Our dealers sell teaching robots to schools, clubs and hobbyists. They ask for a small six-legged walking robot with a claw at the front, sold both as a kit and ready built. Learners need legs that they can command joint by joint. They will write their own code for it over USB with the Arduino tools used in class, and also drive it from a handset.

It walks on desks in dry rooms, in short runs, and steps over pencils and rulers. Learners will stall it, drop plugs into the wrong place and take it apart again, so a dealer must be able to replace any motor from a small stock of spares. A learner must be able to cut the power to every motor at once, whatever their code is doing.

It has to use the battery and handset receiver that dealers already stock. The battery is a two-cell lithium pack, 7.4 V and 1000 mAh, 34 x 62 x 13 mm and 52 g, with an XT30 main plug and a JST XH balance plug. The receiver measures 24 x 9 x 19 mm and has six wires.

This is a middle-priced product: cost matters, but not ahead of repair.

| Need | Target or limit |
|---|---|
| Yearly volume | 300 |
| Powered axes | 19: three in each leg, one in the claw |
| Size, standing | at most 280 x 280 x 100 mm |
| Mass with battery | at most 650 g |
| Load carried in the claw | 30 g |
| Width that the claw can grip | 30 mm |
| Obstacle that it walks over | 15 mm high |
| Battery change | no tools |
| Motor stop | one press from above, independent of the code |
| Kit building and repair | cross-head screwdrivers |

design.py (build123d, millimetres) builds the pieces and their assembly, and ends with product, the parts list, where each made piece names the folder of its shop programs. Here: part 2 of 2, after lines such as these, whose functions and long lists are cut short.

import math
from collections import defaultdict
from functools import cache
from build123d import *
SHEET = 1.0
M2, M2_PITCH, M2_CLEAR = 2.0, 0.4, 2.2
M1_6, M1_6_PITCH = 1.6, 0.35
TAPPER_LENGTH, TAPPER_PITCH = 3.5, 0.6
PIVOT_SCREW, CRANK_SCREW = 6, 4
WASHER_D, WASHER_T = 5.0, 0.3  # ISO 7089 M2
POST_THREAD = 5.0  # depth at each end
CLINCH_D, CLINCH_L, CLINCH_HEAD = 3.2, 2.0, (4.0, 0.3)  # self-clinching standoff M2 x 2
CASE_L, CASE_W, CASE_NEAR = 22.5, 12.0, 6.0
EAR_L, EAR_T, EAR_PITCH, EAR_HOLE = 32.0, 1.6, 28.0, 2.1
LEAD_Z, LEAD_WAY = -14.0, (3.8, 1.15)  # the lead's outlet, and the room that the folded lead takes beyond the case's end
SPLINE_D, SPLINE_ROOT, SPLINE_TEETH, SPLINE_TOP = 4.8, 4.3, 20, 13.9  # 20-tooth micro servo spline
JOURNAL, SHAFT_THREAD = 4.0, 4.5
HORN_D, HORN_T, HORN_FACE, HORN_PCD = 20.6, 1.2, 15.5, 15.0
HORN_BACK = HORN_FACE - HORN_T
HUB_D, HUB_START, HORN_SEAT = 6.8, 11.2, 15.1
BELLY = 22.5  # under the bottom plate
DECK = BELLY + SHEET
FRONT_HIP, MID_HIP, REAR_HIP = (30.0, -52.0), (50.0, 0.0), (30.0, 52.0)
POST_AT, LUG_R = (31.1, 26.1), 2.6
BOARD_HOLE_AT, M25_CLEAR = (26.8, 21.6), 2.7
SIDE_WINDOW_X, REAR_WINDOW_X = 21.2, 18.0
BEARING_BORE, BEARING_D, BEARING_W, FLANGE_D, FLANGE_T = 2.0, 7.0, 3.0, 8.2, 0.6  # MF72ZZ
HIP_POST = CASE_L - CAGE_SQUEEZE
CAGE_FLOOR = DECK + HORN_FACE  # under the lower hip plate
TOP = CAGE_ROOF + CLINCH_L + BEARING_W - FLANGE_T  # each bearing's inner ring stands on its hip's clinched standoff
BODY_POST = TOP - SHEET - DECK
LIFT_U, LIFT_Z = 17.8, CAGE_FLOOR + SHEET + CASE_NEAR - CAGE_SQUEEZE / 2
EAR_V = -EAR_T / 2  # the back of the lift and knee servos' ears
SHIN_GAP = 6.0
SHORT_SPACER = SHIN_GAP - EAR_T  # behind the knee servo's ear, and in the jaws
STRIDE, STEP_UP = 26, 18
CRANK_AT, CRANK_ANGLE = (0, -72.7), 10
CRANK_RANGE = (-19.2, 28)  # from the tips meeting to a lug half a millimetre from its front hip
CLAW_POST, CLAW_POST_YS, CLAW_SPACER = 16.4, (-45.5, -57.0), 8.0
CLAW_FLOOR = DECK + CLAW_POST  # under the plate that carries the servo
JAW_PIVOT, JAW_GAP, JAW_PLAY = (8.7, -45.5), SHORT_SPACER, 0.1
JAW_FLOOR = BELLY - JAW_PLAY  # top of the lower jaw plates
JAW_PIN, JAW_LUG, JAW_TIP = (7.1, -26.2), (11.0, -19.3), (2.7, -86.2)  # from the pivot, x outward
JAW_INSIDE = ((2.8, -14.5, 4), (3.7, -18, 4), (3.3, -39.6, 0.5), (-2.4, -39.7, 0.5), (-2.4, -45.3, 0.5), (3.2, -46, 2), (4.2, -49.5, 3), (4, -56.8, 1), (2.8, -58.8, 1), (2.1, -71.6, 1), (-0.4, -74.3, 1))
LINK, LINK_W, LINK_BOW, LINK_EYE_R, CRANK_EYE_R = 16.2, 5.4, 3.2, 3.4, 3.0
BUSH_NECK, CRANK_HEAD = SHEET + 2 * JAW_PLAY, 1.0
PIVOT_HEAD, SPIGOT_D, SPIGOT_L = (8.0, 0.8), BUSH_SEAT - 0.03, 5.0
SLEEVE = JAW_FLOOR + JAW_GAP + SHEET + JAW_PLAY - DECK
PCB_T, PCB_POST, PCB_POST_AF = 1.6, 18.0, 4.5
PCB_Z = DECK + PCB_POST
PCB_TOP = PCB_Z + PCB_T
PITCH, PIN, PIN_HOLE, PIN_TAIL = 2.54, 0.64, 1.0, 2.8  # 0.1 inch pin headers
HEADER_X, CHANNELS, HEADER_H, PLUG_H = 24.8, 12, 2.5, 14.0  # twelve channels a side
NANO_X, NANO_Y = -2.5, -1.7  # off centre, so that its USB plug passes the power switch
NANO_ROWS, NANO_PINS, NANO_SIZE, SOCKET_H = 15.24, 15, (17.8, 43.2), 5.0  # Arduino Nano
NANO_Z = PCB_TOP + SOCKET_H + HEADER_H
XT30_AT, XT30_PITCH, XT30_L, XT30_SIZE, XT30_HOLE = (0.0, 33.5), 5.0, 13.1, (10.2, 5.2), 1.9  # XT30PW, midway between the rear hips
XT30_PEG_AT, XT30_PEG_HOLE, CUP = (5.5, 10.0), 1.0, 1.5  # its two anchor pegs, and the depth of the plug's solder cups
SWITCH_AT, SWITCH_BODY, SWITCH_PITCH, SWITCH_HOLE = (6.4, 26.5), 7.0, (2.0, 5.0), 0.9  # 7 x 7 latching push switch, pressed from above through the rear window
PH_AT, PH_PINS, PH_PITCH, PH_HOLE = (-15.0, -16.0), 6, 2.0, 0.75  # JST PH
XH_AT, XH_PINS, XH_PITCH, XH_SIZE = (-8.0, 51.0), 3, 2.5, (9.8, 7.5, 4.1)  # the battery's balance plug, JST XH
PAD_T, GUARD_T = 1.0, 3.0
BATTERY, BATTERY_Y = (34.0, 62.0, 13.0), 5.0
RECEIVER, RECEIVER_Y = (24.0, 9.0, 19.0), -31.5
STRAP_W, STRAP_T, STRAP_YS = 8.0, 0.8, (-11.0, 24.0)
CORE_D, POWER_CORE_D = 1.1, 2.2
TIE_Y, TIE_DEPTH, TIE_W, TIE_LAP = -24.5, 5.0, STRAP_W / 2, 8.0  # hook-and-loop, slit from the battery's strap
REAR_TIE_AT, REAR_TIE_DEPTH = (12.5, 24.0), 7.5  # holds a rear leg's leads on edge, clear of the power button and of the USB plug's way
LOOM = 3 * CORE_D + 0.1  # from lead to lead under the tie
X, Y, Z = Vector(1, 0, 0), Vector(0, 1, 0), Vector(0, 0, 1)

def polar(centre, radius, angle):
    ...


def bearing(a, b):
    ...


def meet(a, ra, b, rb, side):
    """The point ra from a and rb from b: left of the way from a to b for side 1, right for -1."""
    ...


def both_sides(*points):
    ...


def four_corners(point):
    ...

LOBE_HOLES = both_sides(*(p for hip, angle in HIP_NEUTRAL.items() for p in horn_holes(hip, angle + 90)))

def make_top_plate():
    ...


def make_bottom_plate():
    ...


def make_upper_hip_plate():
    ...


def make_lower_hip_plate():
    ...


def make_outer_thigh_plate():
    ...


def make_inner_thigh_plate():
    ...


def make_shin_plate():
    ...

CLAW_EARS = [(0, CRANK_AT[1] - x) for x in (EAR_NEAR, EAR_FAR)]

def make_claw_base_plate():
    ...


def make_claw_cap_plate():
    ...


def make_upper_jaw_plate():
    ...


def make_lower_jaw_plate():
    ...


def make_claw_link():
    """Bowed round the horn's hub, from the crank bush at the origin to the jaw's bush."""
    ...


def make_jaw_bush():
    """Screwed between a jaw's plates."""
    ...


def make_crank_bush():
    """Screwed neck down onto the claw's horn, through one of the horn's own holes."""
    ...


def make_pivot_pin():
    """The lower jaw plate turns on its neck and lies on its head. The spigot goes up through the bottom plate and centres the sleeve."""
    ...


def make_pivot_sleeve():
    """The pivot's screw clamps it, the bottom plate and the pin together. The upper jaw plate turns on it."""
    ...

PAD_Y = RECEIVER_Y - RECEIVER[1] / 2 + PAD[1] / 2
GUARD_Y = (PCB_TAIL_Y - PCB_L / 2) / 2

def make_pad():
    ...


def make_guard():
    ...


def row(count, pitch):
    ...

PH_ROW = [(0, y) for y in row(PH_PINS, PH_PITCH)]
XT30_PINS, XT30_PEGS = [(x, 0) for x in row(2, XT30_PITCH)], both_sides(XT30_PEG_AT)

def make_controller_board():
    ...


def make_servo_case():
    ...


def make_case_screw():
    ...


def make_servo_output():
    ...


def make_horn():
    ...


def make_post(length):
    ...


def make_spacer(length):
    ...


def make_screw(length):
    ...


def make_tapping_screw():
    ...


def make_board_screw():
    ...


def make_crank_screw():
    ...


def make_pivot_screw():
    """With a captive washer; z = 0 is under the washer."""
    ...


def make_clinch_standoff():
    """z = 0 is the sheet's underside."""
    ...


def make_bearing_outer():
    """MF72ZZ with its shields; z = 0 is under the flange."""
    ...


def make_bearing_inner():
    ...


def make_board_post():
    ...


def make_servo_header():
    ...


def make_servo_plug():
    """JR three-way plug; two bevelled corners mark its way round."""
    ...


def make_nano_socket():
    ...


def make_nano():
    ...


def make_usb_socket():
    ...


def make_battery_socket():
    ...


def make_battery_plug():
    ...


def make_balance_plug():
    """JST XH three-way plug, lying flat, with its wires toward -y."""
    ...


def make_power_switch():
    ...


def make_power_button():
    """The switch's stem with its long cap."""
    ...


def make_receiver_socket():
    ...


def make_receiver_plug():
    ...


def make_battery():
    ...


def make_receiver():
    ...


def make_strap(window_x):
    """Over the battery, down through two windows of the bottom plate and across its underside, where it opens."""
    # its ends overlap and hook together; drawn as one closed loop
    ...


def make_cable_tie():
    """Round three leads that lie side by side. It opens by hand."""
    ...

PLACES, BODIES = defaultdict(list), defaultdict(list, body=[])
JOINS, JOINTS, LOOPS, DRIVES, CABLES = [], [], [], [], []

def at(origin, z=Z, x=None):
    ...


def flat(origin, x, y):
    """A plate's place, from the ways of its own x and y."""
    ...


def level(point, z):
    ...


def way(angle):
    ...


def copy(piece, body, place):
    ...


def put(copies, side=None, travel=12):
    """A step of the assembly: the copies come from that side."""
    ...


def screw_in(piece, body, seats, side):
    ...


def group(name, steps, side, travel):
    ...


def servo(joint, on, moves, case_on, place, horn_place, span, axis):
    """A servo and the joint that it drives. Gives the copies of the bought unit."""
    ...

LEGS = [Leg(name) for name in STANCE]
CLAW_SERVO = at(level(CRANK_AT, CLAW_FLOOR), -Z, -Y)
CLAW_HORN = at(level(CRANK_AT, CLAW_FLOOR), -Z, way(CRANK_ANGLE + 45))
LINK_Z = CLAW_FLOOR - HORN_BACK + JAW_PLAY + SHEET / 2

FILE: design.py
class Jaw:
    """A jaw's plates straddle the bottom plate, and each turns on the fixed pivot. A bowed link joins it to the horn: the left one to the front pin, the right one to the rear pin."""

    def __init__(self, name, side):
        self.name, self.link, self.side = f"{name} jaw", f"{name} link", side
        self.pivot = (side * JAW_PIVOT[0], JAW_PIVOT[1])
        self.crank_pin = polar(CRANK_AT, side * HORN_PCD / 2, CRANK_ANGLE - 90)
        self.pin = meet(self.pivot, math.hypot(*JAW_PIN), self.crank_pin, LINK, side)
        angle = bearing(self.pivot, self.pin) - bearing((0, 0), (side * JAW_PIN[0], JAW_PIN[1]))
        self.x, self.y = way(angle) * side, way(angle + 90)

    def point(self, point, z):
        return level(self.pivot, z) + self.x * point[0] + self.y * point[1]

    def pivot_steps(self):
        jaw = self.name
        JOINTS.append({"name": jaw, "type": "hinge", "on": "body", "moves": jaw, "at": level(self.pivot, JAW_FLOOR + JAW_GAP / 2), "axis": Z * self.side})
        self.lower = copy("Lower jaw plate", jaw, flat(self.point((0, 0), JAW_FLOOR - SHEET / 2), self.x, self.y))
        aside = [put(self.lower),
                 put([copy("Jaw bush", jaw, at(self.point(JAW_PIN, JAW_FLOOR))), *(copy("Short spacer", jaw, at(self.point(p, JAW_FLOOR))) for p in (JAW_LUG, JAW_TIP))], Z),
                 screw_in("Screw M2x3", jaw, [self.point(p, JAW_FLOOR - SHEET) for p in (JAW_PIN, JAW_LUG, JAW_TIP)], -Z)]
        return [*group(f"{jaw} floor", aside, -Z, 12),
                put(copy("Pivot pin", "body", at(level(self.pivot, BELLY - BUSH_NECK - PIVOT_HEAD[1]))), -Z),
                put(copy("Pivot sleeve", "body", at(level(self.pivot, DECK))), Z),
                screw_in("Pivot screw", "body", [level(self.pivot, DECK + SLEEVE)], Z)]

    def link_steps(self):
        """The screw clamps the bush onto the horn, and the link turns on the bush."""
        JOINTS.append({"name": self.link, "type": "hinge", "on": "claw crank", "moves": self.link, "at": level(self.crank_pin, LINK_Z), "axis": Z})
        LOOPS.append({"between": [self.link, self.name], "at": level(self.pin, LINK_Z), "axis": Z})
        return [put(copy("Claw link", self.link, at(level(self.crank_pin, LINK_Z), Z, way(bearing(self.crank_pin, self.pin)))), Z),
                put(copy("Crank bush", "claw crank", at(level(self.crank_pin, CLAW_FLOOR - HORN_BACK + BUSH_NECK + CRANK_HEAD), -Z)), Z),
                screw_in("Crank screw", "claw crank", [level(self.crank_pin, CLAW_FLOOR - HORN_FACE)], -Z)]

    def roof_steps(self):
        """The upper plate goes on over the sleeve, which lines it up before its screws are tightened."""
        jaw, roof = self.name, JAW_FLOOR + JAW_GAP
        return [put(copy("Upper jaw plate", jaw, flat(self.point((0, 0), roof + SHEET / 2), self.x, self.y)), Z),
                screw_in("Screw M2x3", jaw, [self.point(p, roof + SHEET) for p in (JAW_PIN, JAW_LUG, JAW_TIP)], Z)]


JAWS = [Jaw("right", -1), Jaw("left", 1)]


def claw_steps():
    floor, cap = CLAW_FLOOR + SHEET, CLAW_FLOOR + SHEET + CLAW_SPACER
    head = [put(copy("Claw base plate", "body", Pos(0, 0, CLAW_FLOOR + SHEET / 2))),
            put(servo("claw", "body", "claw crank", "body", CLAW_SERVO, CLAW_HORN, CRANK_RANGE, Z), -Z, 20),
            put([copy("Claw spacer", "body", at(level(p, floor))) for p in CLAW_EARS], Z, 20),
            screw_in("Screw M2x6", "body", [level(p, CLAW_FLOOR - EAR_T) for p in CLAW_EARS], -Z),
            put(copy("Claw cap plate", "body", Pos(0, 0, cap + SHEET / 2)), Z),
            screw_in("Screw M2x4", "body", [level(p, cap + SHEET) for p in CLAW_EARS], Z)]
    crank = [put(copy("Horn", "claw crank", CLAW_HORN)), *(step for jaw in JAWS for step in jaw.link_steps())]
    return [*(step for jaw in JAWS for step in jaw.pivot_steps()),
            *group("crank and links", crank, Z, 12),
            *(step for jaw in JAWS for step in jaw.roof_steps()),
            put([copy("Claw post", "body", Pos(0, y, DECK)) for y in CLAW_POST_YS], Z),
            screw_in("Screw M2x4", "body", [Vector(0, y, BELLY) for y in CLAW_POST_YS], -Z),
            *group("claw head", head, Z, 25),
            screw_in("Screw M2x4", "body", [Vector(0, y, floor) for y in CLAW_POST_YS], Z),
            screw_in("Screw M2x4", "claw crank", [level(CRANK_AT, CLAW_FLOOR - HORN_SEAT)], -Z)]


def electric_steps(bottom):
    corners = four_corners(BOARD_HOLE_AT)
    pad = copy("Pad", "body", Pos(0, PAD_Y, DECK + PAD_T / 2))
    battery = copy("Battery", "body", Pos(0, BATTERY_Y, DECK + PAD_T))
    receiver = copy("Receiver", "body", Pos(0, RECEIVER_Y, DECK + PAD_T))
    straps = [copy(piece, "body", Pos(0, y, BELLY)) for piece, y in zip(("Strap", "Rear strap"), STRAP_YS)]
    balance_plug = copy("Balance plug", "body", Pos(*XH_AT, DECK))
    board = copy("Controller board", "body", Pos(0, 0, PCB_Z))
    guard = copy("Guard", "body", Pos(0, GUARD_Y, PCB_Z - GUARD_T / 2))
    switch = [copy(piece, "body", Pos(*SWITCH_AT, z)) for piece, z in (("Power switch", PCB_TOP), ("Power button", PCB_TOP + SWITCH_BODY))]
    headers = [copy("Servo header", "body", Pos(x, 0, PCB_TOP)) for x in (HEADER_X, -HEADER_X)]
    strips = [copy("Nano socket", "body", Pos(NANO_X + x, NANO_Y, PCB_TOP)) for x in row(2, NANO_ROWS)]
    nano = [copy("Nano", "body", Pos(NANO_X, NANO_Y, NANO_Z)), copy("USB socket", "body", Pos(NANO_X, NANO_Y + NANO_SIZE[1] / 2 - 3, NANO_Z + PCB_T))]
    inlet, inlet_plug = (copy(piece, "body", Pos(*XT30_AT, PCB_TOP)) for piece in ("Battery socket", "Battery plug"))
    radio, radio_plug = (copy(piece, "body", Pos(*PH_AT, PCB_TOP)) for piece in ("Receiver socket", "Receiver plug"))
    soldered = [*headers, *strips, inlet, radio]
    JOINS.extend([[pad, bottom, "glue"], [receiver, pad, "glue"], [guard, board, "glue"], [balance_plug, bottom, "rests"]])  # the straps draw the battery down on the pad's bare foam
    JOINS.extend([part, board, "solder"] for part in (*soldered, switch[0]))
    JOINS.extend([strap, held, "tie"] for strap in straps for held in (battery, bottom))
    JOINS.extend([[inlet_plug, inlet, "press"], [radio_plug, radio, "press"], *([nano[0], strip, "press"] for strip in strips)])  # spring contacts that pull apart by hand
    return [put(pad, Z), put([battery, receiver, balance_plug], Z), put(straps) | {"in_place": "threaded"},
            put([copy("Board post", "body", at(level(p, DECK), Z, X)) for p in corners], Z),
            screw_in("Board screw", "body", [level(p, BELLY) for p in corners], -Z),
            *group("controller", [put(board), put(soldered, Z), put(switch, Z), put(guard, -Z), put(nano, Z)], Z, 20),
            screw_in("Board screw", "body", [level(p, PCB_TOP) for p in corners], Z),
            put(inlet_plug, Y), put(radio_plug, Z)]


# ======== Leads
# A servo comes with 250 mm of lead, more than its way here; what it has to spare is folded above the board, and left undrawn
def bundle(points, cores, d, first, last, spread):
    """Cores side by side along points (body, place, and the way across the cores where a tie sets it).

    first and last: the heading, and the way across the cores, at the two ends. spread: the pitch of the plug.
    cores: in the order of the plug's pins, along the last way across.
    """
    places = [p[1] for p in points]
    ways = [first[0], *(((b - a).normalized() + (c - b).normalized()).normalized() for a, b, c in zip(places, places[1:], places[2:])), last[0]]
    across = [first[1]]
    for point, heading in zip(points[1:], ways[1:]):
        lie = point[2] * math.copysign(1, point[2].dot(across[-1])) if len(point) > 2 else across[-1]
        across.append((lie - heading * lie.dot(heading)).normalized())
    sense = math.copysign(1, last[1].dot(across[-2]))
    across[-1] = last[1] * (sense * spread / d)
    for finish, shift in zip(cores, row(len(cores), sense * d)):
        CABLES.append({"d": d, "finish": finish, "through": [[p[0], p[1] + a * shift, w] for p, a, w in zip(points, across, ways)]})


def inside(*points, side=1):
    """Points between the body plates: x, y, and the depth under the top face."""
    return [("body", Vector(side * x, y, TOP - depth)) for x, y, depth in points]


def under_tie(lane, side):
    """Across the body toward that side, in one of the tie's three lanes."""
    return [("body", Vector(side * x, TIE_Y + lane * LOOM, TOP - TIE_DEPTH), Y) for x in (-5, 0, 5)]


def through_rear_tie(lane, side):
    """Forward, in one of the tie's three lanes, counted upward."""
    return [("body", Vector(side * REAR_TIE_AT[0], REAR_TIE_AT[1] + y, TOP - REAR_TIE_DEPTH + lane * LOOM), Z) for y in (TIE_W / 2, 0, -TIE_W / 2)]


def servo_lead(points, out, across, side, channel):
    """A three-core lead from a servo to its plug, which it reaches from inboard, out of the hips' sweep. Gives the plug.

    On both headers the white signal core is inboard, the supply in the middle and the ground outboard.
    """
    outboard = X * side
    foot = Vector(side * HEADER_X, row(CHANNELS, PITCH)[channel], PCB_TOP + HEADER_H)
    mouth = foot + Z * (PLUG_H - 1)
    bundle([*points, ("body", mouth - outboard * 6.5 + Z * 4.8, Z), ("body", mouth)], ("white plastic", "black plastic", "black plastic"), CORE_D, (out, across), (-Z, outboard), PITCH)
    plug = copy("Servo plug", "body", at(foot, Z, outboard))
    JOINS.append([plug, f"Servo header-{1 if side > 0 else 2}", "press"])  # spring contacts that pull apart by hand
    return plug


# The arc of each knee lead: u, v and the depth under the top face
KNEE_ARCS = {"front left": ((44, -17.5, 11), (27, -20.5, 4.8)), "middle left": ((44, -17.5, 17), (27, -20.5, 13)), "rear left": ((44, -18.5, 10), (28, -22, 0)),
             "front right": ((46, -26, 13), (28, -29, 6)), "middle right": ((44, -17.5, 13), (27, -20.5, 8.5)), "rear right": ((44, -17.5, 16.5), (27, -20.5, 15))}
LIFT_LOOP = ((13.5, -19.5, 31), (9, -21.5, 20), (1, -23.5, 14))  # up the corner between a hip's two servos
# Channels of the knee, lift and swing leads, counted from the front
CLAW_CHANNEL, LEG_CHANNELS = 0, {FRONT_HIP: (3, 2, 1), MID_HIP: (5, 6, 7), REAR_HIP: (9, 10, 11)}
# Their ways between the plates, with the loops that pay out at the joints' range ends
ROUTES = {FRONT_HIP: (((39, -29.5, 22.5), (35.5, -24.5, 24.5), (31.5, -22.5, 22), (27, -24, 15.5), (18, -23, 8.5), (8, -16.5, 11.5), (8, -7.5, 10.5)),
                      ((44.5, -26.5, 15.5), (35.5, -22.5, 13), (21.5, -20.5, 7), (11.5, -17, 11), (10.5, -10.5, 8.5)),
                      ((29, -28.5, 6),)),
          MID_HIP: (((43, 23.5, 12.5), (36, 21.5, 14), (29, 21.5, 14), (17.5, 22, 13), (6, 3.5, 11.5), (8, -2.5, 9)),
                    ((31, 20, 17), (26.5, 19.5, 16), (18.5, 17.5, 14), (11, 11.5, 12.5), (10, 3.5, 9.5)),
                    ((36, 10, 8.5), (26.5, 18, 10.5), (12.5, 10, 11.5), (12, 5.5, 8))),
          REAR_HIP: (((4, 59.5, 3), (3.5, 43.5, 4.5), (15.5, 36, 4.5)),
                     ((11.5, 49, 12), (12.5, 34, 11)),
                     ((22, 48.5, 9), (14, 34, 7.5)))}
REAR_ENDS = ((10, 12, 5), (12, 14.5, 8.5), (13, 18.5, 7))  # from the tie to the plugs
CLAW_ROUTE, CLAW_END, CROSSED_END = ((-2.5, -56, 15.5), (-8, -42, 18), (-11.5, -31.5, 8.5)), (10.5, -25, 4), (11, -20, 8)
POWER_RISE = 7.4  # the battery's lead turns up to its plug in one half circle, in the plane midway between the rear hips
SUPPLY_ROUTE = ((15.5, -34.5, 38.5), (12.5, -39.5, 39), (0.5, -39, 39.5), (-9.5, -38.5, 38), (-14.5, -33, 30.5), (-16.5, -31, 18), (-16, -27, 10.5))
RIBBON_ROUTE = ((0.5, -42, 31), (-5, -43, 31), (-12.5, -40, 27), (-17, -36.5, 21.5), (-21, -30, 13.5))


def leg_leads(leg):
    side, (knee_channel, lift_channel, swing_channel) = leg.side, LEG_CHANNELS[leg.station]
    knee, lift, swing = (inside(*route, side=side) for route in ROUTES[leg.station])
    hip = lambda u, v, depth: (leg.hip, leg.on_hip(u, v, TOP - depth))
    outlet, end, (far, near) = EAR_V + LEAD_Z, 0.5 - CASE_NEAR, KNEE_ARCS[leg.name]
    knee = [(leg.shin, leg.on_shin((0, end), outlet)), (leg.shin, leg.on_shin((-5, -10.5), outlet - 1)), (leg.thigh, hip(*far)[1]), hip(*near), hip(10, -24.5, 8), hip(-2, -25, 10), *knee]
    lift = [(leg.hip, leg.on_hip(LIFT_U, outlet, LIFT_Z + end)), *(hip(*p) for p in LIFT_LOOP), *lift]
    swing = [hip(0.5, -end, TOP - CAGE_FLOOR + LEAD_Z), hip(7.5, 8, 10.5), hip(10.5, 2.5, 7.5), hip(4, -6.5, 8.5), *swing]  # leaves flat, slanting past the near post
    front = leg.station == FRONT_HIP
    if front:  # the front swing leads cross to the other side's header
        swing += under_tie((side + 1) // 2, -side) + inside(CROSSED_END, side=-side)
    if leg.station == REAR_HIP:
        knee, lift, swing = (lead + through_rear_tie(lane, side) + inside(last, side=side) for lead, lane, last in zip((knee, lift, swing), (1, -1, 0), REAR_ENDS))
    return [servo_lead(knee, -leg.up, leg.v, side, knee_channel), servo_lead(lift, -Z, leg.u, side, lift_channel),
            servo_lead(swing, (leg.v + leg.u * 1.1).normalized(), leg.u, -side if front else side, swing_channel)]


def body_leads():
    claw_outlet = Vector(0, CRANK_AT[1] + CASE_NEAR - 0.5, CLAW_FLOOR - LEAD_Z)
    claw = servo_lead([("body", claw_outlet), *inside(*CLAW_ROUTE), *under_tie(-1, 1), *inside(CLAW_END)], Y, X, 1, CLAW_CHANNEL)
    rear, plug_end, plug_z = BATTERY_Y + BATTERY[1] / 2, XT30_AT[1] + XT30_L + 6, PCB_TOP + XT30_SIZE[1] / 2
    power = ((rear, plug_z - 2 * POWER_RISE), *(polar((plug_end, plug_z - POWER_RISE), POWER_RISE, angle) for angle in range(-90, 90, 45)), (plug_end - CUP, plug_z))
    for (x, _), finish in zip(XT30_PINS, ("red plastic", "black plastic")):
        bundle([("body", Vector(XT30_AT[0] + x, y, z)) for y, z in power], [finish], POWER_CORE_D, (Y, X), (-Y, X), XT30_PITCH)
    bundle([("body", Vector(XH_AT[0], rear, DECK + PAD_T + 3)), ("body", Vector(XH_AT[0], XH_AT[1] - XH_SIZE[1] / 2 + 1, DECK + XH_SIZE[2] / 2))],
           ("red plastic", "blue plastic", "black plastic"), CORE_D, (Y, X), (Y, X), XH_PITCH)
    port = lambda first, last: ("body", Vector(PH_AT[0], PH_AT[1] + (PH_ROW[first][1] + PH_ROW[last][1]) / 2, PCB_TOP + 8))
    bundle([("body", Vector(RECEIVER[0] / 2, RECEIVER_Y, DECK + PAD_T + 4)), *inside(*SUPPLY_ROUTE), port(0, 1)], ("red plastic", "black plastic"), CORE_D, (X, Z), (-Z, Y), PH_PITCH)
    bundle([("body", Vector(4, RECEIVER_Y - RECEIVER[1] / 2, TOP - 30)), *inside(*RIBBON_ROUTE), port(2, 5)],
           [f"{c} plastic" for c in ("blue", "yellow", "green", "orange")], CORE_D, (-Y, Z), (-Z, Y), PH_PITCH)
    return [claw]


def robot_steps():
    bottom = copy("Bottom plate", "body", Pos(0, 0, BELLY + SHEET / 2))
    steps = [put(bottom),
             put([copy("Horn", "body", leg.swing_horn()) for leg in LEGS], Z),
             screw_in("Tapping screw", "body", [level(p, BELLY) for p in LOBE_HOLES], -Z),
             *claw_steps(), *electric_steps(bottom),
             put([copy("Body post", "body", at(level(p, DECK), Z, X)) for p in four_corners(POST_AT)], Z),
             screw_in("Screw M2x4", "body", [level(p, BELLY) for p in four_corners(POST_AT)], -Z)]
    for leg in LEGS:
        steps += [*group(f"{leg.name} leg", leg.steps(), Z, 60), screw_in("Screw M2x4", "body", [leg.on_hip(0, 0, CAGE_FLOOR - HORN_SEAT)], -Z)]
    steps += [put(plug, Z, 15) for plug in body_leads() + [plug for leg in LEGS for plug in leg_leads(leg)]]
    ties = [Pos(0, TIE_Y, TOP - TIE_DEPTH), *(flat(level(p, TOP - REAR_TIE_DEPTH), Y, Z) for p in both_sides(REAR_TIE_AT))]
    steps += [put(copy("Cable tie", "body", place)) | {"in_place": "tied"} for place in ties]
    top = copy("Top plate", "body", Pos(0, 0, TOP - SHEET / 2))
    bearings = [[copy(ring, body, at(leg.on_hip(0, 0, TOP))) for ring, body in (("Bearing outer ring", "body"), ("Bearing inner ring", leg.hip))] for leg in LEGS]
    JOINS.extend([outer, top, "press"] for outer, _ in bearings)
    return [*steps, *group("lid", [put(top), *(put(rings, Z) for rings in bearings)], Z, 30),
            screw_in("Screw M2x4", "body", [level(p, TOP) for p in four_corners(POST_AT)], Z),
            *(screw_in("Pivot screw", leg.hip, [leg.on_hip(0, 0, TOP + FLANGE_T)], Z) for leg in LEGS)]


def show():
    """It walks on alternate tripods, sets its middle feet forward so that it can raise its front legs, and snaps the claw."""
    feet = lambda legs, back=0, up=0: {joint: angle for leg in legs for joint, angle in leg.pose(back, up).items()}
    angles = lambda legs, *values: {joint: angle for leg in legs for joint, angle in leg.angles(*values).items()}
    odd, even, front, middle = LEGS[::2], LEGS[1::2], LEGS[::3], LEGS[1::3]
    walk = [move for lifted, planted in ((odd, even), (even, odd), (odd, even))
            for move in (feet(lifted, up=STEP_UP) | feet(planted), feet(lifted, -STRIDE / 2) | feet(planted, STRIDE / 2))]
    walk += [feet(even, up=STEP_UP) | feet(odd), feet(even)]
    step = angles(middle, 15, 25, -25)
    attack = [step, angles(middle, 30, 0, 0), angles(front, -10, 45, 45) | {"claw": CRANK_RANGE[1]}, {"claw": CRANK_RANGE[0]}, feet(front) | {"claw": 0}, step, feet(middle)]
    return [{"move": move, "seconds": seconds} for moves, seconds in ((walk, 0.35), (attack, 0.5)) for move in moves]


if __name__ == "__main__":
    order = robot_steps()

    def copies(piece, shape):
        return [place * shape for place in PLACES[piece]]

    assembly = Compound(children=[
        *copies("Bottom plate", make_bottom_plate()),  # Bottom plate
        *copies("Top plate", make_top_plate()),  # Top plate
        *copies("Upper hip plate", make_upper_hip_plate()),  # Upper hip plate
        *copies("Lower hip plate", make_lower_hip_plate()),  # Lower hip plate
        *copies("Outer thigh plate", make_outer_thigh_plate()),  # Outer thigh plate
        *copies("Inner thigh plate", make_inner_thigh_plate()),  # Inner thigh plate
        *copies("Shin plate", make_shin_plate()),  # Shin plate
        *copies("Claw base plate", make_claw_base_plate()),  # Claw base plate
        *copies("Claw cap plate", make_claw_cap_plate()),  # Claw cap plate
        *copies("Upper jaw plate", make_upper_jaw_plate()),  # Upper jaw plate
        *copies("Lower jaw plate", make_lower_jaw_plate()),  # Lower jaw plate
        *copies("Claw link", make_claw_link()),  # Claw link
        *copies("Body post", make_post(BODY_POST)),  # Body post
        *copies("Hip post", make_post(HIP_POST)),  # Hip post
        *copies("Claw post", make_post(CLAW_POST)),  # Claw post
        *copies("Shin spacer", make_spacer(SHIN_GAP)),  # Shin spacer
        *copies("Short spacer", make_spacer(SHORT_SPACER)),  # Short spacer
        *copies("Claw spacer", make_spacer(CLAW_SPACER)),  # Claw spacer
        *copies("Jaw bush", make_jaw_bush()),  # Jaw bush
        *copies("Crank bush", make_crank_bush()),  # Crank bush
        *copies("Pivot pin", make_pivot_pin()),  # Pivot pin
        *copies("Pivot sleeve", make_pivot_sleeve()),  # Pivot sleeve
        *copies("Pad", make_pad()),  # Pad
        *copies("Guard", make_guard()),  # Guard
        *copies("Controller board", make_controller_board()),  # Controller board
        *copies("Servo case", make_servo_case()),  # Servo case
        *copies("Servo output", make_servo_output()),  # Servo output
        *copies("Servo case screw", make_case_screw()),  # Servo case screw
        *copies("Horn", make_horn()),  # Horn
        *copies("Bearing outer ring", make_bearing_outer()),  # Bearing outer ring
        *copies("Bearing inner ring", make_bearing_inner()),  # Bearing inner ring
        *copies("Screw M2x3", make_screw(3)),  # Screw M2x3
        *copies("Screw M2x4", make_screw(4)),  # Screw M2x4
        *copies("Screw M2x4.5", make_screw(4.5)),  # Screw M2x4.5
        *copies("Screw M2x6", make_screw(6)),  # Screw M2x6
        *copies("Pivot screw", make_pivot_screw()),  # Pivot screw
        *copies("Crank screw", make_crank_screw()),  # Crank screw
        *copies("Tapping screw", make_tapping_screw()),  # Tapping screw
        *copies("Clinch standoff", make_clinch_standoff()),  # Clinch standoff
        *copies("Board post", make_board_post()),  # Board post
        *copies("Board screw", make_board_screw()),  # Board screw
        *copies("Servo header", make_servo_header()),  # Servo header
        *copies("Servo plug", make_servo_plug()),  # Servo plug
        *copies("Nano socket", make_nano_socket()),  # Nano socket
        *copies("Nano", make_nano()),  # Nano
        *copies("USB socket", make_usb_socket()),  # USB socket
        *copies("Battery socket", make_battery_socket()),  # Battery socket
        *copies("Battery plug", make_battery_plug()),  # Battery plug
        *copies("Balance plug", make_balance_plug()),  # Balance plug
        *copies("Power switch", make_power_switch()),  # Power switch
        *copies("Power button", make_power_button()),  # Power button
        *copies("Receiver socket", make_receiver_socket()),  # Receiver socket
        *copies("Receiver plug", make_receiver_plug()),  # Receiver plug
        *copies("Battery", make_battery()),  # Battery
        *copies("Receiver", make_receiver()),  # Receiver
        *copies("Strap", make_strap(SIDE_WINDOW_X)),  # Strap
        *copies("Rear strap", make_strap(REAR_WINDOW_X)),  # Rear strap
        *copies("Cable tie", make_cable_tie()),  # Cable tie
    ])

    def made(names, material, finish):
        return {name: {"folder": name.lower().replace(" ", "_"), "material": material, "finish": finish} for name in names}

    def bought(name, material, finish, grams, *threads):
        return {"bought": name, "material": material, "finish": finish, "grams": grams} | ({"threads": threads} if threads else {})

    def thread(male, start, end, d=M2, pitch=M2_PITCH):
        return {"male": male, "d": d, "pitch": pitch, "from": [0, 0, start], "to": [0, 0, end]}

    def brass_standoff(length, *threads):
        return bought(f"round knurled brass standoff M2 x {length:.3g}, female", "brass", "brass", round(0.063 * length - 0.027 * min(length, 2 * POST_THREAD), 2), *threads)

    SWITCH = "latching push switch 7 x 7, DPDT, 30 V 0.1 A, with long 6 mm cap"
    SERVO = "digital micro servo with slip clutch, 6 V, 0.2 N m and 0.8 A at stall, 0.11 s per 60 degrees"
    NANO = "Arduino Nano 3 module, 5 V"
    product = {
        "name": "Mini hexapod robot with claw, 19 axes",
        "yearly": 300,
        "pieces": {
            **made(("Bottom plate", "Top plate", "Upper hip plate", "Lower hip plate", "Outer thigh plate", "Inner thigh plate", "Shin plate", "Claw base plate",
                    "Claw cap plate", "Upper jaw plate", "Lower jaw plate", "Claw link"), "aluminium 6061-T6", "aluminium"),
            **made(("Jaw bush", "Crank bush", "Pivot pin", "Pivot sleeve"), "brass C360", "nickel"),
            **made(("Pad", "Guard"), "foam", "black foam"),
            **made(("Controller board",), "FR4", "#14264a plastic"),
            "Servo case": bought(SERVO, "ABS", "black plastic", 11),
            "Servo output": bought(SERVO, "brass", "brass", 0.7, thread(False, SPLINE_TOP, SPLINE_TOP - SHAFT_THREAD)),
            "Servo case screw": bought(SERVO, "steel", "nickel", 0.1),
            "Horn": bought("round servo horn 20.6 mm, 20 teeth", "PA6", "white plastic", 0.5),
            **{name: brass_standoff(length, thread(False, 0, POST_THREAD), thread(False, length, length - POST_THREAD))
               for name, length in (("Body post", BODY_POST), ("Hip post", HIP_POST), ("Claw post", CLAW_POST))},
            **{name: brass_standoff(length, thread(False, 0, length)) for name, length in (("Shin spacer", SHIN_GAP), ("Short spacer", SHORT_SPACER), ("Claw spacer", CLAW_SPACER))},
            "Bearing outer ring": bought("flanged ball bearing MF72ZZ, 2 x 7 x 3", "steel", "steel", 0.45),
            "Bearing inner ring": bought("flanged ball bearing MF72ZZ, 2 x 7 x 3", "steel", "steel", 0.15),
            **{f"Screw M2x{n}": bought(f"small pan head screw M2x{n}, head 3.5, cross recess, nylon locking patch", "steel", "nickel", round(0.07 + 0.02 * n, 2), thread(True, 0, -n))
               for n in (3, 4, 4.5, 6)},
            "Pivot screw": bought("small pan head screw M2x6 with captive 5 mm washer, cross recess, nylon locking patch", "steel", "nickel", 0.23, thread(True, 0, WASHER_T - PIVOT_SCREW)),
            "Crank screw": bought("pan head screw M1.6x4, cross recess, nylon locking patch", "steel", "nickel", 0.12, thread(True, 0, -CRANK_SCREW, M1_6, M1_6_PITCH)),
            "Tapping screw": bought("pan head tapping screw PB 2x3.5, blunt end, cross recess", "steel", "nickel", 0.13, thread(True, 0, -TAPPER_LENGTH, pitch=-TAPPER_PITCH)),
            "Clinch standoff": bought("self-clinching standoff M2 x 2, barrel 3.2", "steel", "zinc steel", 0.1, thread(False, CLINCH_L, -CLINCH_HEAD[1])),
            "Board post": bought("nylon hex standoff M2.5 x 18", "PA6", "#e6e1cd plastic", 0.25, thread(False, 0, PCB_POST, 2.5, 0.45)),
            "Board screw": {"bought": "ISO7045 M2.5x8"},
            "Servo header": bought("pin header 3 x 12, 2.54 mm, 3 A a pin", "PBT", "black plastic", 2),
            "Servo plug": bought("JR servo plug, 3 way, 3 A", "PA6", "black plastic", 0.3),
            "Nano socket": bought("low socket strip 1 x 15, 2.54 mm", "PBT", "black plastic", 0.7),
            "Nano": bought(NANO, "FR4", "#1c3a94 plastic", 5.5),
            "USB socket": bought(NANO, "steel", "nickel", 0.7),
            "Battery socket": bought("XT30PW-M board connector, 15 A", "PA6", "yellow plastic", 1.5),
            "Battery plug": bought("XT30U-F lead connector, 15 A", "PA6", "yellow plastic", 1),
            "Balance plug": bought("JST XHP-3 plug, 3 way, on the battery's balance lead", "PA6", "white plastic", 0.2),
            "Power switch": bought(SWITCH, "PA6", "black plastic", 0.5),
            "Power button": bought(SWITCH, "POM", "black plastic", 0.3),
            "Receiver socket": bought("JST B6B-PH-K header, 6 way", "PA6", "white plastic", 0.3),
            "Receiver plug": bought("JST PHR-6 plug, 6 way", "PA6", "white plastic", 0.2),
            "Battery": bought("lithium polymer battery 2S 7.4 V 1000 mAh 20C with balance lead, and a protection board with its own thermistor", "lithium polymer", "black plastic", 52),
            "Receiver": bought("2.4 GHz handset receiver, 5 V 20 mA", "ABS", "black plastic", 6),
            **dict.fromkeys(("Strap", "Rear strap"), bought("hook-and-loop strap 8 mm", "fabric", "black fabric", 0.6)),
            "Cable tie": bought("hook-and-loop strap 8 mm, slit to 4 mm", "fabric", "black fabric", 0.09),
        },
        "bodies": BODIES,
        "joins": JOINS,
        "joints": JOINTS,
        "loops": LOOPS,
        "drives": DRIVES,
        "tools": [{"on": JAWS[0].lower, "at": JAWS[0].point(JAW_INSIDE[-1], JAW_FLOOR), "payload_kg": 0.03}],
        "balances": True,
        # Battery rail: 2S pack, 7.4 V (8.4 full), 20 A; 6 A with all servos at work (0.35 A each) and 14 A with all stalled (0.8 A each), by the short 18 AWG lead and XT30 (15 A) to the fuses F1 and F2 (10 A), one for each converter.
        # Stop: the latching push button SW1 in the top plate's rear window feeds the logic and both converters' enable pins; let out, it shuts both servo rails off, without the processor.
        # A balance charger takes the unplugged XT30 and the XH plug. The pack slides out backward with its leads once the straps are open and the rear legs are swung forward.
        # Left servo rail: converter U3, 6 V 8 A (3.5 A at work, 8 A with all stalled; it needs 6.8 V in), to header J2: the claw, the left legs' knee, lift and swing (but the front right swing for the front left one), pulsed by U1, each on its own three-core lead.
        # Right servo rail: converter U4, 6 V 8 A (3.2 and 7.2 A), to header J3: the other nine leg servos, pulsed by U2. Each servo reads its own potentiometer; none has a brake.
        # Logic rail: fuse F3, SW1, diode D3 and the Nano's regulator, or USB, 5 V 0.1 A, to U1, U2, the buzzer that warns at 7 V and, by J4 and its six wires, the receiver.
        "cables": CABLES,
        "order": order,
        "show": show(),
        "spec": {"size": [250, 245, 87], "grams": 495, "volts": 7.4},
    }
